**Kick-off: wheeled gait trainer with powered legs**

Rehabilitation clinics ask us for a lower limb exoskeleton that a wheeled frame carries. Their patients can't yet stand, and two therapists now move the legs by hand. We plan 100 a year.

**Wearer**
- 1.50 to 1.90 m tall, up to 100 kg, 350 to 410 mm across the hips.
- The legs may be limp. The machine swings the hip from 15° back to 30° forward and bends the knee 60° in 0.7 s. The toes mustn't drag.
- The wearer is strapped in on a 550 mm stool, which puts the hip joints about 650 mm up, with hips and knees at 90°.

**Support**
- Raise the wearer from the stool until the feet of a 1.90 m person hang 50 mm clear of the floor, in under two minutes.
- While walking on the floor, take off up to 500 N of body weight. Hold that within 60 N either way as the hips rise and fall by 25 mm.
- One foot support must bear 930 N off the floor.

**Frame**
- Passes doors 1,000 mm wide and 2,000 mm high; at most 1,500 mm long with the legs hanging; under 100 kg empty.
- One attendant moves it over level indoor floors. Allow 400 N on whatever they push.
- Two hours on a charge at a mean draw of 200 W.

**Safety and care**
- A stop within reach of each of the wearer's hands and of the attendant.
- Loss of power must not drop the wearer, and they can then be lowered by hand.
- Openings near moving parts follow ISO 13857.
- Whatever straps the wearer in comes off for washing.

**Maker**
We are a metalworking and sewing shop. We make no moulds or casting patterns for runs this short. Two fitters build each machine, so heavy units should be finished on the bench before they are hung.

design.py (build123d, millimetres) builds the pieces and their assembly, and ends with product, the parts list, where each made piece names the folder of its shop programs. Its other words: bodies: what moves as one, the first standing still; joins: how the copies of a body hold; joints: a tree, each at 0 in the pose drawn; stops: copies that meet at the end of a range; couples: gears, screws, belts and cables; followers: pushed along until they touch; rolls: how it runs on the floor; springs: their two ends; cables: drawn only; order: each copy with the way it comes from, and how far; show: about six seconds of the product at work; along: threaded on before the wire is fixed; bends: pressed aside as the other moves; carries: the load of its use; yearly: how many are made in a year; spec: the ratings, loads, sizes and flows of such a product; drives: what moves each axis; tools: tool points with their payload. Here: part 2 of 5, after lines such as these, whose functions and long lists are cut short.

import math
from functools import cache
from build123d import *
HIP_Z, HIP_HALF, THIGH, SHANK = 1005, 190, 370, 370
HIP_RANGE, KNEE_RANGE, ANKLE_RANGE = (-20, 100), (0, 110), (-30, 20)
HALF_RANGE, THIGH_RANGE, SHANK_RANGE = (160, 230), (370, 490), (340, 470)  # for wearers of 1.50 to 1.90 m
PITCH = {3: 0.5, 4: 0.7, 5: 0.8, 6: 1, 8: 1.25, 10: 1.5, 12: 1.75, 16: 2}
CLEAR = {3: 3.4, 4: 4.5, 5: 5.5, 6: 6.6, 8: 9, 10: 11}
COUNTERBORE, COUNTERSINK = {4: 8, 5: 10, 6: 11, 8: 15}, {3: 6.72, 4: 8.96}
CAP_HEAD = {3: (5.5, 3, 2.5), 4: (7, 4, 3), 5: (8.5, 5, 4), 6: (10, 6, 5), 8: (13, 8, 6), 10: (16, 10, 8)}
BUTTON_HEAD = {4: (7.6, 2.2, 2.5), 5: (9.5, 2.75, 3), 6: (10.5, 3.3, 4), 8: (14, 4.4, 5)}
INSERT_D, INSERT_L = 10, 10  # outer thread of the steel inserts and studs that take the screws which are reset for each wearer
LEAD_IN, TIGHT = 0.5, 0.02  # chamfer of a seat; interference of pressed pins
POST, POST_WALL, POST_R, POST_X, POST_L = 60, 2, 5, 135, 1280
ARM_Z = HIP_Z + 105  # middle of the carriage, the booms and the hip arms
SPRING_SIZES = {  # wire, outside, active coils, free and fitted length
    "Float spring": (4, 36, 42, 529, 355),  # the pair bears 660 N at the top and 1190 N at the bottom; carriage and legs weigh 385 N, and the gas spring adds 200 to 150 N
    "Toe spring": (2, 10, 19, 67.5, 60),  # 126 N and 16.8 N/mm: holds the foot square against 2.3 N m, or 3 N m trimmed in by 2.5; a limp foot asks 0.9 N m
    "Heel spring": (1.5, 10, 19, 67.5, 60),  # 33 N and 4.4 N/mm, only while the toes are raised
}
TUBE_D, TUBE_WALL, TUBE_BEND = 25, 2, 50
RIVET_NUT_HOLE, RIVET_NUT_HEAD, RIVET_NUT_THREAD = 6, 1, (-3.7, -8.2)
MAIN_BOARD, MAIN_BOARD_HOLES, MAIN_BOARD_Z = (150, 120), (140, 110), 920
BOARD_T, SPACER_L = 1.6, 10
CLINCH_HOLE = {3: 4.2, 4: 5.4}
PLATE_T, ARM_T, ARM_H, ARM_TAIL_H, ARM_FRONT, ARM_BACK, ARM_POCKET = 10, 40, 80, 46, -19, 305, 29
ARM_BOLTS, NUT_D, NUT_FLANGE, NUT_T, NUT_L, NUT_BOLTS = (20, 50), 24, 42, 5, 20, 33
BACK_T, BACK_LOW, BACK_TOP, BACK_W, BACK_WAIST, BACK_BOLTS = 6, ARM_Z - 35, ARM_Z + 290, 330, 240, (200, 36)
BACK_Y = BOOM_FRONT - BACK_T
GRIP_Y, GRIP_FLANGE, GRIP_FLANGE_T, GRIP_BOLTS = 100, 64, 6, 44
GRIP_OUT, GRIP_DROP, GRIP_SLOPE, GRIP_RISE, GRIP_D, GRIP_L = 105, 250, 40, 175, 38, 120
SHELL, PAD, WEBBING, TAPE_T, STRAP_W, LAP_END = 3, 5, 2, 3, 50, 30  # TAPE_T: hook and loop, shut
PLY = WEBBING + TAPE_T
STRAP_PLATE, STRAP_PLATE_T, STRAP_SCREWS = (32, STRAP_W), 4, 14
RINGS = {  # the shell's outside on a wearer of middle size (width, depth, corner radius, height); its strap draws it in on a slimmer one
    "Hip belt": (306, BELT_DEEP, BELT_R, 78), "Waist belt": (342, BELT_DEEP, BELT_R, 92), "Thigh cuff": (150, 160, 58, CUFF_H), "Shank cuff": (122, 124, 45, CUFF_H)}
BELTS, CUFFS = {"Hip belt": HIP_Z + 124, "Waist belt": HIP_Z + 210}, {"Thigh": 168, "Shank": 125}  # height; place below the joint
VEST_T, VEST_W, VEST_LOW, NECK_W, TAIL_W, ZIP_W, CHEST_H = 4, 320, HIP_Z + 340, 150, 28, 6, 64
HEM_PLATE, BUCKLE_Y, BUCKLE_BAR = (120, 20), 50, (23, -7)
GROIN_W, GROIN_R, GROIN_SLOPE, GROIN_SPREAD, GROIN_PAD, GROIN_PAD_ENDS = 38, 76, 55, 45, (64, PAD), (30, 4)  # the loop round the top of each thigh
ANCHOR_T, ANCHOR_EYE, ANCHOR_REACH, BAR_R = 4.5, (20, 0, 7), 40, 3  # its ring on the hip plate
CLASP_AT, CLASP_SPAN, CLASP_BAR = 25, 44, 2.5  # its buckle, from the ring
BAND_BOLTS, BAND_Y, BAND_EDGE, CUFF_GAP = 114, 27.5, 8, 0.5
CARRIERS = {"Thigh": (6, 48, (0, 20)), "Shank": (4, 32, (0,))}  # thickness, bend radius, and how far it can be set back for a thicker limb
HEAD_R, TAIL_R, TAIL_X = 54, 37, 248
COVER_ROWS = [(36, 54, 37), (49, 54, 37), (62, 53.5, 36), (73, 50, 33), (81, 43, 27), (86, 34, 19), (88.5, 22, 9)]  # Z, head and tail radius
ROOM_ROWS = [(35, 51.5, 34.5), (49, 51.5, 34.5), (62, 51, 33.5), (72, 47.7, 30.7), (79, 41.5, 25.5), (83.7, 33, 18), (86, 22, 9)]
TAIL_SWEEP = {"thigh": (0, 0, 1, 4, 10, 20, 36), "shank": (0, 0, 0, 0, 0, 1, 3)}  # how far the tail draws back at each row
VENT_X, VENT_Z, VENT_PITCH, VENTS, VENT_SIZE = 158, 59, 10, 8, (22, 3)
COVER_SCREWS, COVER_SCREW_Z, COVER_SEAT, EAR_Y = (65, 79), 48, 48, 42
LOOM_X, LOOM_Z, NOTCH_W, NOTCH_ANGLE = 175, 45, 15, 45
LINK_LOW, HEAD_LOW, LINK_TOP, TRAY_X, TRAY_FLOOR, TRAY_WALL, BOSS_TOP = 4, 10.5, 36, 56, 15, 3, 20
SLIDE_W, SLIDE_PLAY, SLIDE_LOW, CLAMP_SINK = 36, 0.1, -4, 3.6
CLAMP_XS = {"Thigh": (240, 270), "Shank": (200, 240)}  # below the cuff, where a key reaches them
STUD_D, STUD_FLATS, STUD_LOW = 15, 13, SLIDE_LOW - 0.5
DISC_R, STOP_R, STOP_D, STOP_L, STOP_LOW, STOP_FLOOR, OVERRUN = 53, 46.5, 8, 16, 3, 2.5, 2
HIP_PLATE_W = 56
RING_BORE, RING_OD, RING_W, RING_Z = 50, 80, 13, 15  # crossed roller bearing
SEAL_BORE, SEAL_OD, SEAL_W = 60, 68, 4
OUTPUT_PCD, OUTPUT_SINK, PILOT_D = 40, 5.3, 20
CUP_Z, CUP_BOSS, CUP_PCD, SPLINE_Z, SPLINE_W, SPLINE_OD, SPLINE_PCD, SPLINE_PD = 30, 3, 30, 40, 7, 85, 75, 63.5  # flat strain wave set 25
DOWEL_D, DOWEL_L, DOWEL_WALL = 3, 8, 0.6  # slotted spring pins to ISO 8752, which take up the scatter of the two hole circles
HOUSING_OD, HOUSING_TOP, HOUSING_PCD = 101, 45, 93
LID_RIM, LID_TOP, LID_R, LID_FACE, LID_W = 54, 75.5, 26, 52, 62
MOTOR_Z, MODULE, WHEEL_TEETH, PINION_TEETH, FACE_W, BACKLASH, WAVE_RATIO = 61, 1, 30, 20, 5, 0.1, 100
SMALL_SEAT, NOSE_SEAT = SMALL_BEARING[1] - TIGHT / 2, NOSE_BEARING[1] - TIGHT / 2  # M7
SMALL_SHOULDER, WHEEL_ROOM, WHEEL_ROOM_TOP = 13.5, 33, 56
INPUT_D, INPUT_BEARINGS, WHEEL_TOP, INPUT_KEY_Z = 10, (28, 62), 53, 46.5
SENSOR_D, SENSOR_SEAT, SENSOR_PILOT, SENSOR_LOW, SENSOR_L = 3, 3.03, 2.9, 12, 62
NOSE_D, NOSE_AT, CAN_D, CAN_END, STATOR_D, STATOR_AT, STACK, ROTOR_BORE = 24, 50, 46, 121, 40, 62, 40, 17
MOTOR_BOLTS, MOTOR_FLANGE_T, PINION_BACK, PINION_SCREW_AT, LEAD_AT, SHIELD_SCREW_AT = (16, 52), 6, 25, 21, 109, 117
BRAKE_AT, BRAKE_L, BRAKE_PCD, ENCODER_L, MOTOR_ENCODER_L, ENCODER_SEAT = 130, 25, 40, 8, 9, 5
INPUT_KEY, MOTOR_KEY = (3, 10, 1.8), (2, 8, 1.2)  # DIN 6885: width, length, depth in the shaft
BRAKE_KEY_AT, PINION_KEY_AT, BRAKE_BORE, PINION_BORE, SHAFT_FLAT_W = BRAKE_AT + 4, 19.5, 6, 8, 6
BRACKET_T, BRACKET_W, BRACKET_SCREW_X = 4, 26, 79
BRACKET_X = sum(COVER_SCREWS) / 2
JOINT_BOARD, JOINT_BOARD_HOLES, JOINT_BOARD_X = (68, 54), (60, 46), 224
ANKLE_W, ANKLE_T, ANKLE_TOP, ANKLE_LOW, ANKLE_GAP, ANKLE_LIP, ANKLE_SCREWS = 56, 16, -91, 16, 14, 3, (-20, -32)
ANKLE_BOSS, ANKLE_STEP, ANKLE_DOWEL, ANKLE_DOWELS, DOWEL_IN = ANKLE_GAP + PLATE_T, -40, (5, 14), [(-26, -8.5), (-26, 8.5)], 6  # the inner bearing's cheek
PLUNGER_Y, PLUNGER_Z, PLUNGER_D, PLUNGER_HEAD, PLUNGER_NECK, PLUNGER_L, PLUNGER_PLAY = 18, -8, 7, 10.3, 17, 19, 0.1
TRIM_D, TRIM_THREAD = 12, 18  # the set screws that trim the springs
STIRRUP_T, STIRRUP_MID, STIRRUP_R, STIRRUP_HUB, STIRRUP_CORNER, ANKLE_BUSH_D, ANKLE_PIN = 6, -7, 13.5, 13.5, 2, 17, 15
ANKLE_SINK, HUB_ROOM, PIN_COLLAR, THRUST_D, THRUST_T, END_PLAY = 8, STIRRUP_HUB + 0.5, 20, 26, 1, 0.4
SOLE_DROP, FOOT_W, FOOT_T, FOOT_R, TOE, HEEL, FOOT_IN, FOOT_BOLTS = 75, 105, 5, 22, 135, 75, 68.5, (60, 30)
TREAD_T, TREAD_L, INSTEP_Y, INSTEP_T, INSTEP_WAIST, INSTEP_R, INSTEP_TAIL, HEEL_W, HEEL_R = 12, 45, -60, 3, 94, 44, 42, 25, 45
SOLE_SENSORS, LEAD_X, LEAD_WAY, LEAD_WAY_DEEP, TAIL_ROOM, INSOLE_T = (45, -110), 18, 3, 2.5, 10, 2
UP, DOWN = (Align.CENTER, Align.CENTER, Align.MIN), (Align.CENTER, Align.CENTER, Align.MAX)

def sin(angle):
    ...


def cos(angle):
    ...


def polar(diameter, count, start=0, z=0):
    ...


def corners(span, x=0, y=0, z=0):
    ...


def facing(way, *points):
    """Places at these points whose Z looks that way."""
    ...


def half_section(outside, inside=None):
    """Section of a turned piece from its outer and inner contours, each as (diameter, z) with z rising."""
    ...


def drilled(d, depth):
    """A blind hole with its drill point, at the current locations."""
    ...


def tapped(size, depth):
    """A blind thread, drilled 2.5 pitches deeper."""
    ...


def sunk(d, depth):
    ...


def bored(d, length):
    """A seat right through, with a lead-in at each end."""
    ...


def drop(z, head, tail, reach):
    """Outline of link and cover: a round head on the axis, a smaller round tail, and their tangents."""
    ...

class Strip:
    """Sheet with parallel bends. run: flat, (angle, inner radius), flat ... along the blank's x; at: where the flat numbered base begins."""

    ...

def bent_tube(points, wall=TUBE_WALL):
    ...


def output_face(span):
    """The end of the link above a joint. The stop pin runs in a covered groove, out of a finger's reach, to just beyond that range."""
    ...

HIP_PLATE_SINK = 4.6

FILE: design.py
def make_hip_plate():
    rise = ARM_Z - HIP_Z
    with BuildPart() as plate:
        with BuildSketch() as outline:
            Circle(DISC_R)
            Rectangle(rise + ARM_H / 2, HIP_PLATE_W, align=(Align.MAX, Align.CENTER))
            fillet(outline.vertices().filter_by(lambda v: v.X < -10), 12)
        extrude(amount=PLATE_T)
        output_face(HIP_RANGE)
        with Locations(*facing((0, 0, -1), *corners(ARM_BOLTS[::-1], -rise))):
            CounterBoreHole(CLEAR[8] / 2, COUNTERBORE[8] / 2, HIP_PLATE_SINK)
        with Locations((-rise, 0)):
            Hole(8 / 2)  # for the groin strap's anchor
    return plate.part


def make_grip_flange():
    with BuildPart() as flange:
        with BuildSketch():
            RectangleRounded(GRIP_FLANGE, GRIP_FLANGE, 10)
        extrude(amount=GRIP_FLANGE_T)
        with Locations(*corners((GRIP_BOLTS, GRIP_BOLTS))):
            Hole(7 / 2)
    return flange.part


def grip_path(side):
    """Out from the hip arm, forwards and down beside the thigh, then square to that up to the hand."""
    bend = Vector(side * GRIP_OUT, -GRIP_DROP * cos(GRIP_SLOPE), -GRIP_DROP * sin(GRIP_SLOPE))
    return [Vector(side * GRIP_FLANGE_T, 0, 0), Vector(side * GRIP_OUT, 0, 0), bend, bend + Vector(0, -sin(GRIP_SLOPE), cos(GRIP_SLOPE)) * GRIP_RISE]


def make_left_grip_arm():
    return bent_tube(grip_path(1))


def make_right_grip_arm():
    return bent_tube(grip_path(-1))


CAP_SPIGOT = TUBE_D - 2 * TUBE_WALL - 0.2
GRIP_CAP = [(GRIP_D - 10, -14), (GRIP_D - 3, -12), (GRIP_D, -8), (GRIP_D, 0), (CAP_SPIGOT, 0), (CAP_SPIGOT, 15), (CAP_SPIGOT - 2, 16)]


def make_grip_cap():
    with BuildPart() as cap:
        revolve(half_section(GRIP_CAP), Axis.Z)
    return cap.part


# ---------------------------------------------------------------- Harness
SEAM, PLY_GAP = 2, 0.2


def ring(width, depth, r, t=SHELL, inset=0):
    """A shell, or the padded liner inside it, round Z and open at -Y."""
    side, across, turn = depth - 2 * r, width - 2 * r, (90, r - inset - t)
    end = (across - SEAM) / 2
    return Strip(t, [end, turn, side, turn, across, turn, side, turn, end], Plane((across / 2, depth / 2 - inset, 0), (-1, 0, 0), (0, -1, 0)), 2)


def girth(width, depth, r):
    """The strap that bears the load: behind its strap plate at +Y, right round the shell, and on over itself. Its lap takes up the wearer's size."""
    side, across, inner, outer = depth - 2 * r + STRAP_PLATE_T, width - 2 * r, (90, r), (90, r + PLY)
    run = [LAP_END, inner, across, inner, side, inner, across + PLY, inner, side, outer, across, outer, LAP_END]
    return Strip(WEBBING, run, Plane((across / 2, depth / 2 + STRAP_PLATE_T + WEBBING, 0), (-1, 0, 0), (0, -1, 0)), 3)


def lap(width, depth, r):
    """The hook and loop tape between that strap's two ends."""
    turn = (90, r + WEBBING)
    return Strip(TAPE_T, [LAP_END, turn, width - 2 * r, turn, LAP_END], Plane((-width / 2 - PLY, r - depth / 2 + LAP_END, 0), (0, -1, 0), (1, 0, 0)))


def turned_back(t, r, slope, side=1):
    """The part of a run in which cloth goes round a radius and comes to lie on itself."""
    return [(side * (180 + slope), r), (r * (1 + cos(slope)) - 2 * t * (1 - cos(slope)) - PLY_GAP) / sin(slope), (-side * slope, t)]


def band_blank(strip, height, holes=(), corner=8):
    with BuildSketch() as blank:
        RectangleRounded(strip.length, height, corner, align=(Align.MIN, Align.CENTER))
        if holes:
            with Locations(*[(strip.middle(strip.base) + x, y) for x, y in holes]):
                Circle(CLEAR[4] / 2, mode=Mode.SUBTRACT)
    return blank.sketch


def pair(span, x=0):
    return [(x - span / 2, 0), (x + span / 2, 0)]


# The instep strap's middle lies under the foot plate; its ends lap over the shoe, and the upper one is the tail to pull by.
INSTEP_SIDE, INSTEP_PLY = INSTEP_WAIST / 2 + 10, INSTEP_T + TAPE_T  # inside, from the foot's middle
INSTEP_SLOPE = 2 * (INSTEP_SIDE - INSTEP_R)
INSTEP = Strip(INSTEP_T, [12, (120, INSTEP_R), INSTEP_SLOPE, (30, INSTEP_R), HEEL_W, (90, 10), INSTEP_WAIST, (90, 10), HEEL_W + INSTEP_PLY / sin(30), (30, INSTEP_R),
                          INSTEP_SLOPE - INSTEP_PLY * cos(30) / sin(30), (90, INSTEP_R + INSTEP_PLY), INSTEP_TAIL], Plane((-INSTEP_WAIST / 2, 0, -FOOT_T - INSTEP_T)), 3)
HEEL_SIDE = HEEL - HEEL_R - INSTEP_Y + 15
HEEL_STRAP = Strip(WEBBING, [HEEL_SIDE, (90, HEEL_R), 2 * (INSTEP_SIDE - WEBBING - HEEL_R), (90, HEEL_R), HEEL_SIDE], Plane((-INSTEP_SIDE, INSTEP_Y - 15, 0), (0, 1, 0), (1, 0, 0)))

# A groin strap is one length of 15 kN webbing: through its ring on the hip plate, under the buttock, up the groin, and both ends into a buckle that parts and adjusts.
# Its origin is on the ring's bar; X runs down and inwards to the crotch, Y backwards.
GROIN_CENTRE = (GROIN_R - BAR_R) / sin(GROIN_SPREAD)
GROIN_SIDE, GROIN_FOLD = GROIN_CENTRE * cos(GROIN_SPREAD), (-150, CLASP_BAR)
GROIN_STRAP = Strip(WEBBING, [30, GROIN_FOLD, CLASP_AT, (180 - 2 * GROIN_SPREAD, BAR_R), GROIN_SIDE, (180 + 2 * GROIN_SPREAD, GROIN_R), GROIN_SIDE - CLASP_AT - CLASP_SPAN, (-165, CLASP_BAR), 60],
                    Plane(Rot(0, 0, GROIN_SPREAD) * Location((0, BAR_R + WEBBING, 0), (90, 0, 0))), 2)
GROIN_LINER = Strip(GROIN_PAD[1], [GROIN_PAD_ENDS[0], (180 + 2 * GROIN_SPREAD - 25, GROIN_R - GROIN_PAD[1]), GROIN_PAD_ENDS[1]],
                    Plane(GROIN_STRAP.places[2] * Pos(GROIN_STRAP.flats[2][1] - GROIN_PAD_ENDS[0], 0, WEBBING)))

# The vest: a hem round its strap plates, up the back, over the shoulders, down the chest, and as two tails under the arms that end free behind their buckles.
VEST_RUN = [12, *turned_back(VEST_T, VEST_T, 6)[::-1], 145, (120, 70), 85, (55, 100), 118, (95, 30)]
VEST_AT, VEST_BACK = Plane((0, 0, 0), (0, 0, 1), (0, -1, 0)), 2
VEST_FRONT = Strip(VEST_T, VEST_RUN, VEST_AT, VEST_BACK)
TAIL_START = (VEST_FRONT.places[-1] * Pos(VEST_FRONT.length, 0, 0)).position
VEST = Strip(VEST_T, [*VEST_RUN, -TAIL_START.Y - 20], VEST_AT, VEST_BACK)
TAIL_MID, BUCKLE_Z = (VEST_W - TAIL_W) / 2, VEST_LOW + TAIL_START.Z + VEST_T / 2
# A vest strap: down the back plate, forwards, and in a sewn loop round its buckle's bar. Its origin is the buckle's.
VEST_STRAP_R, VEST_STRAP_TOP = 6, 55
VEST_STRAP = Strip(WEBBING, [VEST_STRAP_TOP - BUCKLE_BAR[1] - 2 * WEBBING - VEST_STRAP_R, (90, VEST_STRAP_R), BACK_Y - WEBBING - VEST_STRAP_R - BUCKLE_Y - BUCKLE_BAR[0],
                             *turned_back(WEBBING, WEBBING, 30, -1), 1.5 * TAIL_W], Plane((0, BACK_Y - BUCKLE_Y, VEST_STRAP_TOP), (0, 0, -1), (0, -1, 0)))

BANDS = {  # strip, then height, and holes from the middle of its base flat
    **{name: (ring(*size), height) for name, (*size, height) in RINGS.items()},
    **{f"{name} liner": (ring(*size, PAD, SHELL), height) for name, (*size, height) in RINGS.items()},
    **{f"{name} strap": (girth(*size), STRAP_W, pair(STRAP_SCREWS, -PLY / 2)) for name, (*size, _) in RINGS.items()},
    "Instep strap": (INSTEP, STRAP_W, pair(STRAP_SCREWS)),
    "Heel strap": (HEEL_STRAP, HEEL_W),
    "Groin strap": (GROIN_STRAP, GROIN_W),
    "Groin pad": (GROIN_LINER, GROIN_PAD[0], (), 3),
    "Vest strap": (VEST_STRAP, TAIL_W, [p[::-1] for p in pair(STRAP_SCREWS)]),
}
TAPES = {**{f"{name} tape": lap(*size) for name, (*size, _) in RINGS.items()},
         "Instep tape": Strip(TAPE_T, [12, (90, INSTEP_R + INSTEP_T), INSTEP_TAIL], Plane(INSTEP.places[5] * Pos(INSTEP.flats[5][1] - 12, 0, INSTEP_T)))}


def make_band(name):
    """A belt, cuff, strap or tape, as worn."""
    strip, *sizes = BANDS.get(name) or (TAPES[name], STRAP_W)
    with BuildPart() as band:
        add(strip.fold(band_blank(strip, *sizes)))
    return band.part


def make_strap_plate():
    """Clamps a strap over its whole width. It lies behind shell and liner, and its screws come from the far side."""
    with BuildPart() as plate:
        with BuildSketch():
            RectangleRounded(*STRAP_PLATE, 6)
        extrude(amount=STRAP_PLATE_T)
        with Locations(*pair(STRAP_SCREWS)):
            Hole(4 / 2)
    return plate.part


def vest_blank():
    (low, nape), (_, throat), (chest, ribs) = VEST.flats[VEST_BACK:VEST_BACK + 3]
    inner = VEST_W / 2 - TAIL_W
    with BuildSketch() as belly:
        half = [(chest + CHEST_H, inner - 16), (ribs - 4, inner), (VEST.length, inner)]
        Polygon(*[(x, -y) for x, y in half], *half[::-1], align=None)
        fillet(belly.vertices().group_by(Axis.X)[0], 28)
    with BuildSketch() as blank:
        RectangleRounded(VEST.length, VEST_W, 8, align=(Align.MIN, Align.CENTER))
        with Locations((nape - 57, 0)):
            RectangleRounded(throat - nape + 55, NECK_W, 55, align=(Align.MIN, Align.CENTER), mode=Mode.SUBTRACT)
        with Locations((nape, 0)):
            Rectangle(ribs - nape, ZIP_W, align=(Align.MIN, Align.CENTER), mode=Mode.SUBTRACT)
        add(belly.sketch, mode=Mode.SUBTRACT)
        with Locations(*corners((STRAP_SCREWS, 2 * HEM_PLATE[0]), low + HEM_PLATE[1])):
            Circle(CLEAR[4] / 2, mode=Mode.SUBTRACT)
    return blank.sketch


def make_vest():
    with BuildPart() as vest:
        add(VEST.fold(vest_blank()))
    return vest.part


VEST_STRAP_Z, HEM_Z = BUCKLE_Z + VEST_STRAP_TOP - VEST_STRAP.middle(0), VEST_LOW + HEM_PLATE[1]


def make_back_plate():
    low, top, wing = BACK_LOW - ARM_Z, BACK_TOP - ARM_Z, VEST_LOW - ARM_Z - 70
    with BuildPart() as plate:
        with BuildSketch() as outline:
            half = [(BACK_WAIST / 2, low), (BACK_WAIST / 2, wing - 60), (BACK_W / 2, wing), (BACK_W / 2, top)]
            Polygon(*half, *[(-x, y) for x, y in half[::-1]], align=None)
            fillet(outline.vertices(), 20)
            with Locations((0, wing + 25)):
                SlotOverall(200, 70, mode=Mode.SUBTRACT)
        extrude(amount=BACK_T)
        with Locations(*corners(BACK_BOLTS)):
            Hole(7 / 2)
        with Locations(*[(0, z - ARM_Z) for z in BELTS.values()], *[(s * TAIL_MID, VEST_STRAP_Z - ARM_Z) for s in (-1, 1)]):
            with Locations(*pair(STRAP_SCREWS)):
                Hole(CLEAR[4] / 2)
        with Locations(*corners((2 * HEM_PLATE[0], STRAP_SCREWS), 0, HEM_Z - ARM_Z)):
            Hole(CLEAR[4] / 2)
    return plate.part


def cuff_carrier(limb, wrap, tip):
    """From its foot, which bridges the slide on four studs, out along +Y, round to the cuff's flat, and on to its tip."""
    (width, depth, r, _), (t, radius, settings) = RINGS[f"{limb} cuff"], CARRIERS[limb]
    start = -BAND_Y - BAND_EDGE - settings[-1]
    out, across = depth / 2 + STRAP_PLATE_T + WEBBING - start, CUFF_GAP + PLY + WEBBING + width - r
    return Strip(t, [out - radius, (90, radius), across - radius, wrap, tip], Plane((0, start, STUD_LOW), (0, 1, 0), (0, 0, -1)))


THIGH_BAND, SHIN_BAR = cuff_carrier("Thigh", (-15, 48), 12), cuff_carrier("Shank", (20, 47), 16)  # the band's tip is flared away from the thigh


def carrier_blank(limb, strip, root_h, tip_h):
    (width, _, r, _), settings = RINGS[f"{limb} cuff"], CARRIERS[limb][2]
    middle, ear, (bend, end) = -strip.at.origin.Y, BAND_BOLTS / 2 + BAND_EDGE, strip.flats[1]
    heel = middle + BAND_Y + BAND_EDGE
    with BuildSketch() as blank:
        half = [(middle - 15, ear - 21), (0, ear - 21), (0, ear), (heel, ear), (heel, ear - 17), (heel - 14, root_h / 2), (bend + 2, root_h / 2), (end - 18, tip_h / 2), (strip.length, tip_h / 2)]
        Polygon(*[(x, -y) for x, y in half], *half[::-1], align=None)
        fillet(blank.vertices(), 6)
        with Locations(*[p for back in settings for p in corners((2 * BAND_Y, BAND_BOLTS), middle - back)]):
            Circle(CLEAR[5] / 2, mode=Mode.SUBTRACT)
        with Locations(*pair(STRAP_SCREWS, end - width / 2 + r)):
            Circle(CLEAR[4] / 2, mode=Mode.SUBTRACT)
    return blank.sketch


def thigh_band_blank():
    return carrier_blank("Thigh", THIGH_BAND, 56, STRAP_W)


def shin_bar_blank():
    start, end = SHIN_BAR.bends[0][:2]
    with BuildSketch() as window:
        Polygon((start - 4, -5), (end + 2, -5), (end + 32, 0), (end + 2, 5), (start - 4, 5), align=None)
        fillet(window.vertices(), 2.2)
    with BuildSketch() as blank:
        add(carrier_blank("Shank", SHIN_BAR, 40, 24))
        add(window.sketch, mode=Mode.SUBTRACT)
        with Locations((SHIN_BAR.length - 7, 0)):
            SlotOverall(15, 4, rotation=90, mode=Mode.SUBTRACT)
    return blank.sketch


def make_thigh_band():
    with BuildPart() as band:
        add(THIGH_BAND.fold(thigh_band_blank()))
    return band.part


def make_shin_bar():
    with BuildPart() as bar:
        add(SHIN_BAR.fold(shin_bar_blank()))
    return bar.part


STUD_TOP, STUD_RELIEF = LINK_LOW + INSERT_L, (7.8, LINK_LOW, LINK_LOW + 2.5)
CUFF_STUD = [(STUD_D - 1, STUD_LOW), (STUD_D, STUD_LOW + 0.5), (STUD_D, LINK_LOW), (INSERT_D, LINK_LOW), (INSERT_D, STUD_TOP - 1), (INSERT_D - 2, STUD_TOP)]


def make_cuff_stud():
    neck, *relief = STUD_RELIEF
    with BuildPart() as stud:
        revolve(half_section(CUFF_STUD), Axis.Z)
        revolve(half_section([(STUD_D, z) for z in relief], [(neck, z) for z in relief]), Axis.Z, mode=Mode.SUBTRACT)
        Hole(5 / 2)
        with Locations((0, 0, STUD_LOW)):
            with GridLocations(0, STUD_FLATS + 4, 1, 2):
                Box(STUD_D, 4, -STUD_LOW, align=UP, mode=Mode.SUBTRACT)  # for a spanner
    return stud.part


# ---------------------------------------------------------------- Joint drive: one set of pieces for both hips and both knees
STOP_ANGLES = {"hip": sum(HIP_RANGE) / 2, "knee": -sum(KNEE_RANGE) / 2}  # of the stop pin, backwards from the link
STUD_PLACES = {limb: corners((BAND_BOLTS, 2 * BAND_Y), down) for limb, down in CUFFS.items()}
INSERT_XS = sorted({x for xs in CLAMP_XS.values() for x in xs})
JOINT_BOARD_SCREWS = corners(JOINT_BOARD_HOLES, JOINT_BOARD_X, 0, TRAY_FLOOR)
CONNECTOR_SCREWS = [(LOOM_X, s * JOINT_BOARD_HOLES[1] / 2, TRAY_FLOOR) for s in (-1, 1)]
BRACKET_SCREWS = [(BRACKET_SCREW_X, s * BAND_Y, TRAY_FLOOR) for s in (-1, 1)]


def make_link():
    with BuildPart() as link:
        extrude(drop(LINK_LOW, HEAD_R, TAIL_R, TAIL_X), LINK_TOP - LINK_LOW, dir=(0, 0, 1))
        with Locations((TRAY_X, 0, 0)):  # room for the link above, and the channel of the length slide
            Box(4 * HEAD_R, 4 * HEAD_R, HEAD_LOW, align=(Align.MAX, Align.CENTER, Align.MIN), mode=Mode.SUBTRACT)
            Box(2 * TAIL_X, SLIDE_W, PLATE_T, align=(Align.MIN, Align.CENTER, Align.MIN), mode=Mode.SUBTRACT)
        for floor in (BOSS_TOP, TRAY_FLOOR):
            with BuildSketch(Plane.XY.offset(floor)) as tray:
                add(drop(0, HEAD_R - TRAY_WALL, TAIL_R - TRAY_WALL, TAIL_X))
                split(bisect_by=Plane.YZ.offset(TRAY_X))
                fillet(tray.vertices().group_by(Axis.X)[0], 9)
                if floor < BOSS_TOP:  # the rib that holds the clamp screws' inserts
                    SlotCenterPoint((TAIL_X, 0), (INSERT_XS[0], 0), 2 * INSERT_D, mode=Mode.SUBTRACT)
                    fillet(tray.vertices().group_by(Axis.X)[-1], 9)
            extrude(amount=LINK_TOP, mode=Mode.SUBTRACT)
        seat = [(SEAL_OD + 2 * LEAD_IN, HEAD_LOW), (SEAL_OD, HEAD_LOW + LEAD_IN), (SEAL_OD, RING_Z), (RING_OD, RING_Z), (RING_OD, LINK_TOP - LEAD_IN), (RING_OD + 2 * LEAD_IN, LINK_TOP)]
        revolve(half_section(seat), Axis.Z, mode=Mode.SUBTRACT)
        with Locations(*polar(HOUSING_PCD, 8, 22.5, LINK_TOP)):
            tapped(4, 9)
        with Locations(*facing((0, 0, -1), *[(STOP_R * cos(a), s * STOP_R * sin(a), HEAD_LOW) for a in STOP_ANGLES.values() for s in (-1, 1)])):
            drilled(STOP_D - TIGHT, STOP_LOW + STOP_L - HEAD_LOW)
            drilled(STOP_D - 0.2, STOP_LOW + STOP_L - HEAD_LOW + 1)
        for size, points in ((INSERT_D, sum(STUD_PLACES.values(), [(x, 0) for x in INSERT_XS])), (4, BRACKET_SCREWS)):
            with Locations(*points):
                Hole(size / 2)
        with Locations(*JOINT_BOARD_SCREWS, *CONNECTOR_SCREWS):
            tapped(3, 7)
    return link.part


def notches(s):
    """Where cables pass the cover's wall, with X outwards: in from behind, and out at the tail."""
    return Pos(LOOM_X, s * 40.9, LOOM_Z) * Rot(0, 0, s * 90), Pos(TAIL_X, 0, LOOM_Z) * Rot(0, 0, s * NOTCH_ANGLE) * Pos(35.5, 0, 0)


@cache
def drive_cover(limb):
    with BuildPart() as cover:
        loft([drop(*row, TAIL_X - back) for row, back in zip(COVER_ROWS, TAIL_SWEEP[limb])])
        loft([drop(*row, TAIL_X - back) for row, back in zip(ROOM_ROWS, TAIL_SWEEP[limb])], mode=Mode.SUBTRACT)
        for s in (-1, 1):
            with Locations((BRACKET_X, s * (EAR_Y + 2.8), COVER_SCREW_Z)):
                Box(BRACKET_W, 5.6, 14)  # screw pad
            with Locations((225, s * 34.5, LINK_TOP + 0.5)):
                Box(16, 5.4, 8, align=UP)
            with Locations((225, s * 33.3, LINK_TOP + 0.5)):
                Box(16, 3, 5, align=DOWN)  # tongue that locates the tail in the link
            with Locations(*facing((0, s, 0), *[(x, s * (COVER_SEAT + 3), COVER_SCREW_Z) for x in COVER_SCREWS])):
                sunk(9, 3)
                sunk(5, 12)
        for mouth in notches(1):
            with BuildSketch(Plane(mouth * Plane.YZ.location)):
                with Locations((0, -10)):
                    SlotCenterToCenter(20, NOTCH_W, rotation=90)
            extrude(amount=7, both=True, mode=Mode.SUBTRACT)
        if limb == "thigh":
            with BuildSketch(Plane.XZ):
                with Locations((VENT_X, VENT_Z)):
                    with GridLocations(VENT_PITCH, 0, VENTS, 1):
                        SlotOverall(*VENT_SIZE, rotation=90)
            extrude(amount=HEAD_R, mode=Mode.SUBTRACT)
    return cover.part


def mirrored(shape):
    with BuildPart() as image:
        mirror(shape, Plane.XZ)
    return image.part


def make_left_thigh_cover():
    return drive_cover("thigh")


def make_left_shank_cover():
    return drive_cover("shank")


def make_right_thigh_cover():
    return mirrored(drive_cover("thigh"))


def make_right_shank_cover():
    return mirrored(drive_cover("shank"))


BRACKET_EAR = COVER_SCREW_Z + 7 - TRAY_FLOOR
BRACKET_RUN = [BRACKET_EAR - 2 * BRACKET_T, (90, BRACKET_T)]
COVER_BRACKET = Strip(BRACKET_T, [*BRACKET_RUN, 2 * EAR_Y - 4 * BRACKET_T, *BRACKET_RUN[::-1]], Plane((0, 2 * BRACKET_T - EAR_Y, 0), (0, 1, 0), (0, 0, 1)), 1)


def cover_bracket_blank():
    return band_blank(COVER_BRACKET, BRACKET_W, [(y, BRACKET_X - x) for x, y, _ in BRACKET_SCREWS], 3)


def make_cover_bracket():
    with BuildPart() as bracket:
        add(COVER_BRACKET.fold(cover_bracket_blank()))
        with Locations(*facing((0, 1, 0), *[(x - BRACKET_X, 0, COVER_SCREW_Z - TRAY_FLOOR) for x in COVER_SCREWS])):
            Hole(4 / 2)
    return bracket.part


def slide_top(span):
    return span[0] - TRAY_X - 2


def slide_bar(limb, span, end):
    """The bar's full thickness down to this end, the sunk slot of the two clamp screws, whose ends are the stops, and a tick for each 5 of length."""
    with BuildSketch() as back:
        with Locations((end, 0)):
            RectangleRounded(slide_top(span) + end, SLIDE_W - SLIDE_PLAY, 4, align=(Align.MAX, Align.CENTER))
    extrude(back.sketch, SLIDE_LOW)
    upper, lower = CLAMP_XS[limb][0] - span[1], CLAMP_XS[limb][1] - span[0]
    extrude(clamp_slot(upper - 3, lower + 3, CLEAR[6]), PLATE_T, mode=Mode.SUBTRACT)
    extrude(Pos(0, 0, SLIDE_LOW) * clamp_slot(upper - 5.8, lower + 5.8, 11.6), CLAMP_SINK - SLIDE_LOW, mode=Mode.SUBTRACT)
    extrude(Pos(0, 0, PLATE_T) * tick_marks(span), -TICK_DEEP, mode=Mode.SUBTRACT)


def clamp_slot(start, end, width):
    with BuildSketch() as slot:
        with Locations(((start + end) / 2, 0)):
            SlotOverall(end - start, width)
    return slot.sketch


TICK_W, TICK_DEEP, TICK_Y = 1, 0.2, 15


def ticks(span):
    """Place and length of each tick; it is read at the link's tail."""
    return [(TAIL_X + TAIL_R - length, 3 if length % 10 else 7) for length in range(span[0], span[1] + 1, 5)]


def tick_marks(span):
    with BuildSketch() as marks:
        for x, length in ticks(span):
            with Locations((x, TICK_Y - length / 2)):
                SlotCenterToCenter(length, TICK_W, rotation=90)
    return marks.sketch


def make_thigh_slide():
    with BuildPart() as slide:
        with BuildSketch() as outline:
            Circle(DISC_R)
            RectangleRounded(slide_top(THIGH_RANGE), SLIDE_W - SLIDE_PLAY, 4, align=(Align.MAX, Align.CENTER))
            fillet(outline.vertices().filter_by_position(Axis.X, -DISC_R, -10), 20)
        extrude(amount=PLATE_T)
        output_face(KNEE_RANGE)
        slide_bar("Thigh", THIGH_RANGE, -28)
    return slide.part


def make_shank_slide():
    with BuildPart() as slide:
        with BuildSketch() as outline:
            with Locations((ANKLE_LOW, 0)):
                Rectangle(slide_top(SHANK_RANGE) + ANKLE_LOW, SLIDE_W - SLIDE_PLAY, align=(Align.MAX, Align.CENTER))
            fillet(outline.vertices().group_by(Axis.X)[-1], 12)
            fillet(outline.vertices().group_by(Axis.X)[0], 4)
        extrude(amount=PLATE_T)
        bored(ANKLE_BUSH_D, PLATE_T)
        with Locations(*[(x, 0) for x in ANKLE_SCREWS]):
            Hole(5 / 2)
        with Locations(*facing((0, 0, -1), *[(x, y, 0) for x, y in ANKLE_DOWELS])):
            drilled(ANKLE_DOWEL[0] - TIGHT, DOWEL_IN)
            drilled(ANKLE_DOWEL[0] - 0.2, DOWEL_IN + 1)
        slide_bar("Shank", SHANK_RANGE, ANKLE_TOP - 0.5)
    return slide.part


RING_TOP, CUP_TOP = RING_Z + RING_W, CUP_Z + CUP_BOSS
PILOT = PILOT_D - 0.03
OUTPUT_FACE, HOUSING_FACE = PLATE_T, LINK_TOP + 0.15  # the housing stands off the link, so that its screws clamp the bearing's outer ring
OUTPUT_FLANGE = [(PILOT - 1, 6), (PILOT, 6.5), (PILOT, OUTPUT_FACE), (RING_BORE - 1, OUTPUT_FACE), (RING_BORE, OUTPUT_FACE + 0.5), (RING_BORE, RING_TOP),
                 (58, RING_TOP), (58, CUP_Z - 0.5), (40, CUP_Z - 0.5), (40, CUP_Z), (PILOT, CUP_Z), (PILOT, CUP_TOP - 0.5), (PILOT - 1, CUP_TOP)]
OUTPUT_SEAT = [(SMALL_SHOULDER, INPUT_BEARINGS[0] - 1), (SMALL_SHOULDER, INPUT_BEARINGS[0]), (SMALL_SEAT, INPUT_BEARINGS[0]), (SMALL_SEAT, CUP_TOP - 0.3), (16.6, CUP_TOP)]

DOWELS, DOWEL_LOW = polar(CUP_PCD, 4, 22.5), CUP_TOP - DOWEL_L  # at peak torque, without the screws' friction, each takes 1.5 of the 3.2 kN that shear it


def make_output_flange():
    with BuildPart() as flange:
        revolve(half_section(OUTPUT_FLANGE), Axis.Z)
        revolve(half_section(OUTPUT_SEAT), Axis.Z, mode=Mode.SUBTRACT)
        with Locations((0, 0, CUP_TOP)):
            sunk(SENSOR_SEAT, CUP_TOP - SENSOR_LOW)
            sunk(SENSOR_PILOT, CUP_TOP)  # lets the air out under the rod
        with Locations(*polar(CUP_PCD, 8, 0, CUP_Z)):
            tapped(4, 9)
        with Locations(*[(x, y, CUP_Z) for x, y, _ in DOWELS]):
            drilled(DOWEL_D, CUP_Z - DOWEL_LOW + 1)
        with Locations(*facing((0, 0, -1), *polar(OUTPUT_PCD, 8, 22.5, OUTPUT_FACE))):
            tapped(5, 13)
    return flange.part


SEAL_SLEEVE = [(SEAL_BORE - 2, PLATE_T), (SEAL_BORE, PLATE_T + 2), (SEAL_BORE, RING_Z)]  # the seal goes on after the sleeve, and its lip rides up this cone
SLEEVE_BORE = [(RING_BORE + 0.04, PLATE_T), (RING_BORE + 0.04, RING_Z)]


def make_seal_sleeve():
    """Faced to suit its bearing, so that it nips the inner ring by 0.02 when the output flange seats."""
    with BuildPart() as sleeve:
        revolve(half_section(SEAL_SLEEVE, SLEEVE_BORE), Axis.Z)
    return sleeve.part


HOUSING = [(RING_OD - 1.04, RING_TOP), (RING_OD - 0.04, RING_TOP + 0.5), (RING_OD - 0.04, HOUSING_FACE), (HOUSING_OD, HOUSING_FACE), (HOUSING_OD, HOUSING_TOP)]
HOUSING_BORE = [(68, RING_TOP), (68, SPLINE_Z), (SPLINE_OD, SPLINE_Z), (SPLINE_OD, HOUSING_TOP - LEAD_IN), (SPLINE_OD + 2 * LEAD_IN, HOUSING_TOP)]

def make_joint_housing():
    """Carries the circular spline; its spigot clamps the crossed roller bearing's outer ring."""
    with BuildPart() as housing:
        revolve(half_section(HOUSING, HOUSING_BORE), Axis.Z)
        with Locations(*polar(SPLINE_PCD, 12, 15, SPLINE_Z)):
            tapped(3, 6.5)
        with Locations(*polar(HOUSING_PCD, 8, 22.5, HOUSING_TOP)):
            Hole(CLEAR[4] / 2)
    return housing.part


MOTOR_SCREWS = [(LID_FACE, y, MOTOR_Z + z) for z, y, _ in corners(MOTOR_BOLTS)]
LID_BORE = [(SPLINE_OD + 2 * LEAD_IN, HOUSING_TOP), (SPLINE_OD, HOUSING_TOP + LEAD_IN), (SPLINE_OD, 51), (WHEEL_ROOM, 51), (WHEEL_ROOM, WHEEL_ROOM_TOP),
            (SMALL_SEAT + 2 * LEAD_IN, WHEEL_ROOM_TOP), (SMALL_SEAT, WHEEL_ROOM_TOP + LEAD_IN), (SMALL_SEAT, INPUT_BEARINGS[1] + 5.2), (SMALL_SHOULDER, INPUT_BEARINGS[1] + 5.2), (SMALL_SHOULDER, LID_TOP)]
PINION_ROOM = 42.3


def make_gear_lid():
    with BuildPart() as lid:
        with BuildSketch(Plane.XY.offset(HOUSING_TOP)) as tower:
            Circle(LID_R)
            Polygon((0, -LID_R), (34, -LID_W / 2), (LID_FACE, -LID_W / 2), (LID_FACE, LID_W / 2), (34, LID_W / 2), (0, LID_R), align=None)
            fillet(tower.vertices().filter_by_position(Axis.X, -1, 35), 30)
        extrude(amount=LID_TOP - HOUSING_TOP)
        with BuildSketch(Plane.XY.offset(HOUSING_TOP)) as rim:
            Circle(HOUSING_OD / 2)
            Rectangle(LID_FACE, LID_W, align=(Align.MIN, Align.CENTER))
            fillet(rim.vertices().filter_by_position(Axis.X, 0, LID_FACE - 2), 9)
        extrude(amount=LID_RIM - HOUSING_TOP)
        revolve(half_section(LID_BORE), Axis.Z, mode=Mode.SUBTRACT)
        with Locations(*facing((1, 0, 0), (LID_FACE, 0, MOTOR_Z))):
            sunk(NOSE_D, PINION_ROOM)
        with Locations(*facing((1, 0, 0), *MOTOR_SCREWS)):
            tapped(3, 7.5)
        with Locations(*polar(HOUSING_PCD, 8, 22.5, LID_TOP)):
            CounterBoreHole(CLEAR[4] / 2, COUNTERBORE[4] / 2, LID_TOP - LID_RIM)
        with Locations(*polar(BRAKE_PCD, 3, 60, LID_TOP)):
            tapped(3, 8.5)
    return lid.part


def keyway(width, length, depth, radius, z, side=1):
    """A closed DIN 6885 keyway in a shaft along Z, on its +X or -X side."""
    extrude(Plane((side * (radius - depth), 0, z), (0, 0, 1), (side, 0, 0)) * clamp_slot(-length / 2, length / 2, width), radius, mode=Mode.SUBTRACT)


LOW_SEAT, TOP_SEAT, INPUT_FIT = INPUT_BEARINGS[0], INPUT_BEARINGS[1], INPUT_D - 0.02
INPUT_SHAFT = [(7.4, LOW_SEAT), (8, LOW_SEAT + 0.3), (8, LOW_SEAT + 5), (10, LOW_SEAT + 5), (10, SPLINE_Z - 4), (13, SPLINE_Z - 4), (13, SPLINE_Z),
               (INPUT_FIT, SPLINE_Z), (INPUT_FIT, TOP_SEAT - 0.3), (INPUT_FIT - 0.6, TOP_SEAT), (8, TOP_SEAT), (8, TOP_SEAT + 4.7), (7.4, TOP_SEAT + 5)]
INPUT_BORE, CLIP_GROOVE = 3.8, (9.6, 1.1)  # DIN 471


def make_input_shaft():
    with BuildPart() as shaft:
        revolve(half_section(INPUT_SHAFT), Axis.Z)
        groove = (WHEEL_TOP, WHEEL_TOP + CLIP_GROOVE[1])
        revolve(half_section([(12, z) for z in groove], [(CLIP_GROOVE[0], z) for z in groove]), Axis.Z, mode=Mode.SUBTRACT)
        with Locations((0, 0, SPLINE_Z)):
            Hole(INPUT_BORE / 2)
        keyway(*INPUT_KEY, INPUT_D / 2, INPUT_KEY_Z)
    return shaft.part


def make_sensor_rod():
    """Brings the output's angle through the input shaft to the absolute encoder."""
    with BuildPart() as rod:
        Cylinder(SENSOR_D / 2, SENSOR_L, align=UP)
    return rod.part


FLANGE_BACK, STATOR_SEAT = LID_FACE + MOTOR_FLANGE_T, STATOR_D + 0.05
MOTOR_CAN = [(NOSE_D - 1.03, 46), (NOSE_D - 0.03, 46.5), (NOSE_D - 0.03, LID_FACE), (LID_W, LID_FACE), (LID_W, FLANGE_BACK), (CAN_D, FLANGE_BACK), (CAN_D, CAN_END)]
CAN_BORE = [(16.5, 46), (16.5, NOSE_AT), (NOSE_SEAT, NOSE_AT), (NOSE_SEAT, 55.5), (20, 56), (37.6, 56), (37.6, STATOR_AT), (STATOR_SEAT, STATOR_AT), (STATOR_SEAT, CAN_END - LEAD_IN), (STATOR_SEAT + 2 * LEAD_IN, CAN_END)]
SHIELD_SCREWS = [Rot(0, 0, a) * facing((1, 0, 0), (CAN_D / 2, 0, SHIELD_SCREW_AT))[0] for a in (60, 180, 300)]
LEAD_HOLE = 6


def make_motor_can():
    with BuildPart() as can:
        revolve(half_section(MOTOR_CAN, CAN_BORE), Axis.Z)
        Box(CAN_D + 0.6, 2 * LID_W, 2 * CAN_END, align=UP, mode=Mode.INTERSECT)  # flats of the flange
        with Locations(*corners(MOTOR_BOLTS, z=FLANGE_BACK)):
            sunk(CLEAR[3], MOTOR_FLANGE_T)
        with Locations(*SHIELD_SCREWS):
            CounterSinkHole(CLEAR[3] / 2, COUNTERSINK[3] / 2, 5, 90)
        with Locations(*facing((-1, 0, 0), (-CAN_D / 2, 0, LEAD_AT))):
            sunk(LEAD_HOLE, 5)
    return can.part


SHAFT_END, ROTOR_SEAT, SHAFT_FLAT = BRAKE_AT + BRAKE_L + MOTOR_ENCODER_L - 2, ROTOR_BORE - 0.03, 3.5
MOTOR_SHAFT = [(7.2, 11.5), (7.98, 11.9), (7.98, PINION_BACK), (9.3, PINION_BACK), (9.9, PINION_BACK + 0.3), (9.9, NOSE_AT - 1), (10, NOSE_AT - 0.5), (10, NOSE_AT + 5),
               (12.5, NOSE_AT + 5), (12.5, 57), (19, 57), (19, STATOR_AT - 2), (ROTOR_SEAT, STATOR_AT - 2), (ROTOR_SEAT, STATOR_AT + STACK + 2), (10.4, STATOR_AT + STACK + 10),
               (10.4, CAN_END), (8, CAN_END), (8, CAN_END + 5), (5.98, CAN_END + 6), (5.98, SHAFT_END - 0.3), (5.4, SHAFT_END)]


def make_motor_shaft():
    with BuildPart() as shaft:
        revolve(half_section(MOTOR_SHAFT), Axis.Z)
        keyway(*MOTOR_KEY, BRAKE_BORE / 2, BRAKE_KEY_AT)
        keyway(*MOTOR_KEY, PINION_BORE / 2, PINION_KEY_AT, -1)
        with Locations((SHAFT_FLAT, 0, PINION_SCREW_AT)):
            Box(5, 10, SHAFT_FLAT_W, align=(Align.MIN, Align.CENTER, Align.CENTER), mode=Mode.SUBTRACT)
    return shaft.part


END_SHIELD = [(STATOR_D - 1, CAN_END - 8), (STATOR_D + 0.01, CAN_END - 7.5), (STATOR_D + 0.01, CAN_END), (CAN_D, CAN_END), (CAN_D, BRAKE_AT)]
SHIELD_BORE = [(30, CAN_END - 8), (30, CAN_END - 0.5), (17, CAN_END - 0.5), (SMALL_SEAT, CAN_END), (SMALL_SEAT, CAN_END + 5.2), (SMALL_SHOULDER, CAN_END + 5.2), (SMALL_SHOULDER, BRAKE_AT)]


def make_end_shield():
    """Steel, since the brake's disc rubs on its back."""
    with BuildPart() as shield:
        revolve(half_section(END_SHIELD, SHIELD_BORE), Axis.Z)
        with Locations(*polar(BRAKE_PCD, 3, 0, BRAKE_AT)):
            tapped(3, 6)
        with Locations(*SHIELD_SCREWS):
            sunk(3, 9)
    return shield.part


def bare_board(size, holes):
    with BuildPart() as board:
        with BuildSketch():
            RectangleRounded(*size, 3)
        extrude(amount=BOARD_T)
        with Locations(*corners(holes)):
            Hole(3.2 / 2)
    return board.part


def make_joint_board():
    return bare_board(JOINT_BOARD, JOINT_BOARD_HOLES)


def make_supervisor_board():
    return bare_board(MAIN_BOARD, MAIN_BOARD_HOLES)


# ---------------------------------------------------------------- Ankle and foot
def ankle_housing(side):
    """The roof of its recess slopes up from the axis, forwards and backwards: the stirrup's shoulders lie flat on it at the ends of the range."""
    with BuildPart() as housing:
        with BuildSketch(Plane.XY.offset(-ANKLE_BOSS)) as outline:
            with Locations((ANKLE_LOW, 0)):
                Rectangle(ANKLE_LOW - ANKLE_TOP, ANKLE_W, align=(Align.MAX, Align.CENTER))
            fillet(outline.vertices().group_by(Axis.X)[-1], 20)
            fillet(outline.vertices().group_by(Axis.X)[0], 3)
        extrude(amount=ANKLE_BOSS + ANKLE_LIP)
        with Locations((ANKLE_STEP, 0, -ANKLE_T)):
            Box(-ANKLE_TOP, 2 * ANKLE_W, ANKLE_BOSS, align=(Align.MAX, Align.CENTER, Align.MAX), mode=Mode.SUBTRACT)
        Box(-3 * ANKLE_TOP, SLIDE_W, ANKLE_LIP, align=UP, mode=Mode.SUBTRACT)
        with BuildSketch(Plane.XY.offset(-ANKLE_GAP)):
            Circle(HUB_ROOM)
            for angle in ANKLE_RANGE:
                Rectangle(ANKLE_W, ANKLE_W, -side * angle, align=(Align.MIN, Align.MAX if side * angle > 0 else Align.MIN))
            Rectangle(ANKLE_W, ANKLE_W, align=(Align.MIN, Align.CENTER))
        extrude(amount=ANKLE_BOSS, mode=Mode.SUBTRACT)
        with Locations((0, 0, -ANKLE_BOSS)):
            bored(ANKLE_BUSH_D, PLATE_T)
        with Locations(*ANKLE_DOWELS):
            Hole((ANKLE_DOWEL[0] + TIGHT) / 2)
        with Locations(*facing((0, 0, -1), *[(x, 0, -ANKLE_BOSS) for x in ANKLE_SCREWS])):
            CounterBoreHole(CLEAR[5] / 2, COUNTERBORE[5] / 2, ANKLE_SINK)
        with Locations(*facing((-1, 0, 0), *[(ANKLE_TOP, s * PLUNGER_Y, PLUNGER_Z) for s in (-1, 1)])):
            sunk(PLUNGER_D + PLUNGER_PLAY, -ANKLE_TOP)
            sunk(PLUNGER_HEAD + PLUNGER_PLAY, -ANKLE_TOP - PLUNGER_NECK)
            sunk(TRIM_D, TRIM_THREAD)
    return housing.part


def make_left_ankle_housing():
    return ankle_housing(1)


def make_right_ankle_housing():
    return ankle_housing(-1)


PLUNGER_TAIL = [(PLUNGER_D, PLUNGER_D / 2), (PLUNGER_D, PLUNGER_NECK), (PLUNGER_HEAD, PLUNGER_NECK), (PLUNGER_HEAD, PLUNGER_L), (5.6, PLUNGER_L), (5.6, PLUNGER_L + 7.5), (4.6, PLUNGER_L + 8)]


def make_spring_rod():
    """With the foot square its head rests on the bore's shoulder, so that neither spring works against the other.
    Its ball end is induction hardened, and greased where it slides on the stirrup."""
    with BuildPart() as rod:
        revolve(half_section(PLUNGER_TAIL), Axis.Z)
        with Locations((0, 0, PLUNGER_D / 2)):
            Sphere(PLUNGER_D / 2, -90, 0, align=None)
    return rod.part


def make_spring(name):
    wire_d, outside, *_, fitted = SPRING_SIZES[name]
    with BuildPart() as spring:
        Cylinder(outside / 2, fitted, align=UP)
        Hole(outside / 2 - wire_d)
    return spring.part


STIRRUP_Z = STIRRUP_MID + STIRRUP_T / 2  # its outer face
PIN_END = [(PIN_COLLAR - 0.05, (ANKLE_GAP - END_PLAY) / 2 - THRUST_T), (ANKLE_PIN - 0.03, (ANKLE_GAP - END_PLAY) / 2 - THRUST_T), (ANKLE_PIN - 0.03, ANKLE_GAP / 2 + PLATE_T - 1), (ANKLE_PIN - 1.03, ANKLE_GAP / 2 + PLATE_T - 0.5)]
ANKLE_AXLE = [*[(d, STIRRUP_MID - z) for d, z in PIN_END[::-1]], *[(d, STIRRUP_MID + z) for d, z in PIN_END]]


def make_thrust_pad():
    """One on each side of the ankle pin's collar."""
    with BuildPart() as pad:
        Cylinder(THRUST_D / 2, THRUST_T, align=UP)
        Hole((ANKLE_PIN + 0.3) / 2)
    return pad.part


def make_ankle_pin():
    """TIG welded into the stirrup on both sides, with 309L; runs in two bushes 24 apart. 930 N on a foot 61.5 beside it is 57 N m: 2.9 kN and 21 MPa on the inner bush."""
    with BuildPart() as pin:
        revolve(half_section(ANKLE_AXLE), Axis.Z)
    return pin.part


STIRRUP_TAB = FOOT_IN + STIRRUP_Z - STIRRUP_T - STIRRUP_R  # from the bend to the foot's middle
STIRRUP = Strip(STIRRUP_T, [STIRRUP_HUB + SOLE_DROP + FOOT_T - STIRRUP_R, (90, STIRRUP_R), STIRRUP_TAB + 40], Plane((-STIRRUP_HUB, 0, STIRRUP_Z), (1, 0, 0), (0, 0, -1)))


def stirrup_blank():
    with BuildSketch() as blank:
        with Locations((STIRRUP_HUB, 0)):
            RectangleRounded(STIRRUP.length - STIRRUP_HUB, ANKLE_W, STIRRUP_CORNER, align=(Align.MIN, Align.CENTER))
            Circle(STIRRUP_HUB)
    return blank.sketch


def make_stirrup():
    with BuildPart() as stirrup:
        add(STIRRUP.fold(stirrup_blank()))
        Hole(PIN_COLLAR / 2)
        with Locations(*facing((-1, 0, 0), *[(SOLE_DROP + FOOT_T, y, z - FOOT_IN) for z, y, _ in corners(FOOT_BOLTS)])):
            sunk(4, STIRRUP_T)
    return stirrup.part


def sole_outline():
    with BuildSketch() as outline:
        with Locations((0, (HEEL - TOE) / 2)):
            RectangleRounded(FOOT_W, TOE + HEEL, FOOT_R)
        start, end = INSTEP_Y - STRAP_W / 2, ANKLE_W / 2
        with Locations(*[(s * (STIRRUP_TAB + 10), (start + end) / 2) for s in (-1, 1)]):
            RectangleRounded(20, end - start + 6, 3, mode=Mode.SUBTRACT)  # waist for the instep strap and the stirrup's bend
    return outline.sketch


INSTEP_SCREWS = [(x, INSTEP_Y) for x, _ in pair(STRAP_SCREWS)]


def make_foot_plate():
    """Its top is z = 0, below the ankle at y = 0. The sensors' tails end in two pockets, and their leads lie sunk in a groove to the heel."""
    with BuildPart() as plate:
        extrude(sole_outline(), -FOOT_T)
        with Locations(*corners(FOOT_BOLTS), *INSTEP_SCREWS):
            CounterSinkHole(CLEAR[4] / 2, COUNTERSINK[4] / 2, None, 90)
        with BuildSketch():
            SlotCenterPoint((LEAD_X, HEEL), (LEAD_X, SOLE_SENSORS[1]), LEAD_WAY)
            with Locations(*[(LEAD_X, y) for y in SOLE_SENSORS]):
                Circle(TAIL_ROOM / 2)
        extrude(amount=-LEAD_WAY_DEEP, mode=Mode.SUBTRACT)
    return plate.part


def make_insole():
    """Bonded over sensors and leads; a key reaches the instep strap's screws through it."""
    with BuildPart() as insole:
        extrude(sole_outline(), INSOLE_T)
        with Locations(*INSTEP_SCREWS):
            Hole(10 / 2)
    return insole.part


def make_tread():
    with BuildPart() as tread:
        with BuildSketch() as outline:
            Rectangle(FOOT_W, TREAD_L, align=(Align.CENTER, Align.MAX))
            fillet(outline.vertices().group_by(Axis.Y)[-1], FOOT_R)
        extrude(amount=TREAD_T)
    return tread.part


# ---------------------------------------------------------------- Bought parts
def turned(outside, inside=None):
    with BuildPart() as part:
        revolve(half_section(outside, inside), Axis.Z)
    return part.part


def make_sleeve(bore, outside, length, low=0):
    """Washers, spacers, plain bushes and magnets."""
    return turned([(outside, low), (outside, low + length)], [(bore, low), (bore, low + length)])


def socket_head(outside, key, depth):
    with BuildPart() as screw:
        revolve(half_section(outside), Axis.Z)
        with BuildSketch(Plane.XY.offset(outside[-1][1])):
            RegularPolygon(key / 2, 6, major_radius=False)
        extrude(amount=-depth, mode=Mode.SUBTRACT)
    return screw.part


def make_screw(standard, d, length):
    tip = [(0.8 * d, -length), (d, 0.1 * d - length)]
    if standard == "ISO4762":
        head, high, key = CAP_HEAD[d]
        return socket_head([*tip, (d, 0), (head, 0), (head, 0.9 * high), (head - 0.2 * high, high)], key, 0.55 * high)
    if standard == "ISO7380":
        head, high, key = BUTTON_HEAD[d]
        return socket_head([*tip, (d, 0), (head, 0), (head, 0.15 * high), (0.88 * head, 0.5 * high), (0.5 * head, high)], key, 0.6 * high)
    if standard == "ISO10642":
        return socket_head([*tip, (d, -0.62 * d), (2.24 * d, 0)], (d + 1) / 2, 0.4 * d)
    return socket_head([*tip, (d, 0)], d / 2, 0.39 * min(length, d))


def make_shoulder_screw(d, length, thread, thread_l, head, high):
    neck = thread - 1.4 * PITCH[thread]
    return socket_head([(thread - 1, -thread_l), (thread, 0.5 - thread_l), (thread, -2.6), (neck, -2.6), (neck, 0), (d - 0.02, 0), (d - 0.02, length), (head, length), (head, length + high)], d / 2, 0.6 * high)


def make_lock_nut():
    with BuildPart() as nut:
        with BuildSketch():
            RegularPolygon(13 / 2, 6, major_radius=False)
        extrude(amount=6.8)
        Cylinder(6, 9.2, align=UP)
        Hole(8 / 2)
    return nut.part


def make_knurled_screw():
    blank = socket_head([(4, -16), (5, -15.5), (5, 0), (20, 0), (20, 3.5), (19, 4)], 3, 2.5)
    with BuildPart() as screw:
        add(blank)
        with PolarLocations(10.4, 16):
            Hole(0.8)
    return screw.part


def make_rivet_nut():
    """As set in a post's wall."""
    neck, end = RIVET_NUT_THREAD
    return turned([(5.9, end), (5.9, neck), (8.1, neck), (8.1, -POST_WALL), (RIVET_NUT_HOLE, -POST_WALL), (RIVET_NUT_HOLE, 0), (9, 0), (9, RIVET_NUT_HEAD)],
                  [(4, end), (4, neck), (4.7, neck), (4.7, RIVET_NUT_HEAD)])


def make_dowel(d, length):
    return turned([(0.8 * d, 0), (d, 0.1 * d), (d, length - 0.1 * d), (0.8 * d, length)])


def make_spring_pin(d, length, wall):
    """As it sits in its hole, with the slot nearly shut."""
    bore = d - 2 * wall
    with BuildPart() as pin:
        revolve(half_section([(0.85 * d, 0), (d, LEAD_IN), (d, length - LEAD_IN), (0.85 * d, length)], [(bore, 0), (bore, length)]), Axis.Z)
        Box(d, wall / 2, length, align=(Align.MIN, Align.CENTER, Align.MIN), mode=Mode.SUBTRACT)
    return pin.part


def make_clinch_nut(d, body, high):
    return turned([(CLINCH_HOLE[d], -0.9), (CLINCH_HOLE[d], 0), (body, 0), (body, high)], [(d, -0.9), (d, high)])


def make_key(width, length):
    with BuildPart() as key:
        extrude(clamp_slot(-length / 2, length / 2, width), width)
    return key.part


def hub_keyway(bore, width, depth):
    Box(bore / 2 + depth, width, 400, align=(Align.MIN, Align.CENTER, Align.CENTER), mode=Mode.SUBTRACT)


def make_circlip():
    with BuildPart() as clip:
        with BuildSketch():
            Circle(CLIP_GROOVE[0] / 2 + 1.8)
            with Locations((0, -6.2)):
                RectangleRounded(8.4, 3.4, 1.2)
                Rectangle(2.4, 6, mode=Mode.SUBTRACT)
            Circle(CLIP_GROOVE[0] / 2, mode=Mode.SUBTRACT)
        extrude(amount=1)
    return clip.part


def make_bearing_inner_ring(bore, outside, width):
    return make_sleeve(bore, bore + 0.325 * (outside - bore), width)


def make_bearing_outer_ring(bore, outside, width):
    gap, land = bore + 0.325 * (outside - bore) + 0.06, outside - 0.325 * (outside - bore)
    return turned([(outside - 0.6, 0), (outside, 0.3), (outside, width - 0.3), (outside - 0.6, width)],
                  [(land, 0), (land, 0.3), (gap, 0.3), (gap, width - 0.3), (land, width - 0.3), (land, width)])


ROLLER_CIRCLE, ROLLER = 64.3, 3.5


def make_crossed_roller_outer_ring():
    d, mid = ROLLER_CIRCLE + 0.5, RING_W / 2
    return turned([(RING_OD - 1.2, 0), (RING_OD, 0.6), (RING_OD, RING_W - 0.6), (RING_OD - 1.2, RING_W)], [(d, 0), (d, mid - ROLLER), (d + 2 * ROLLER, mid), (d, mid + ROLLER), (d, RING_W)])
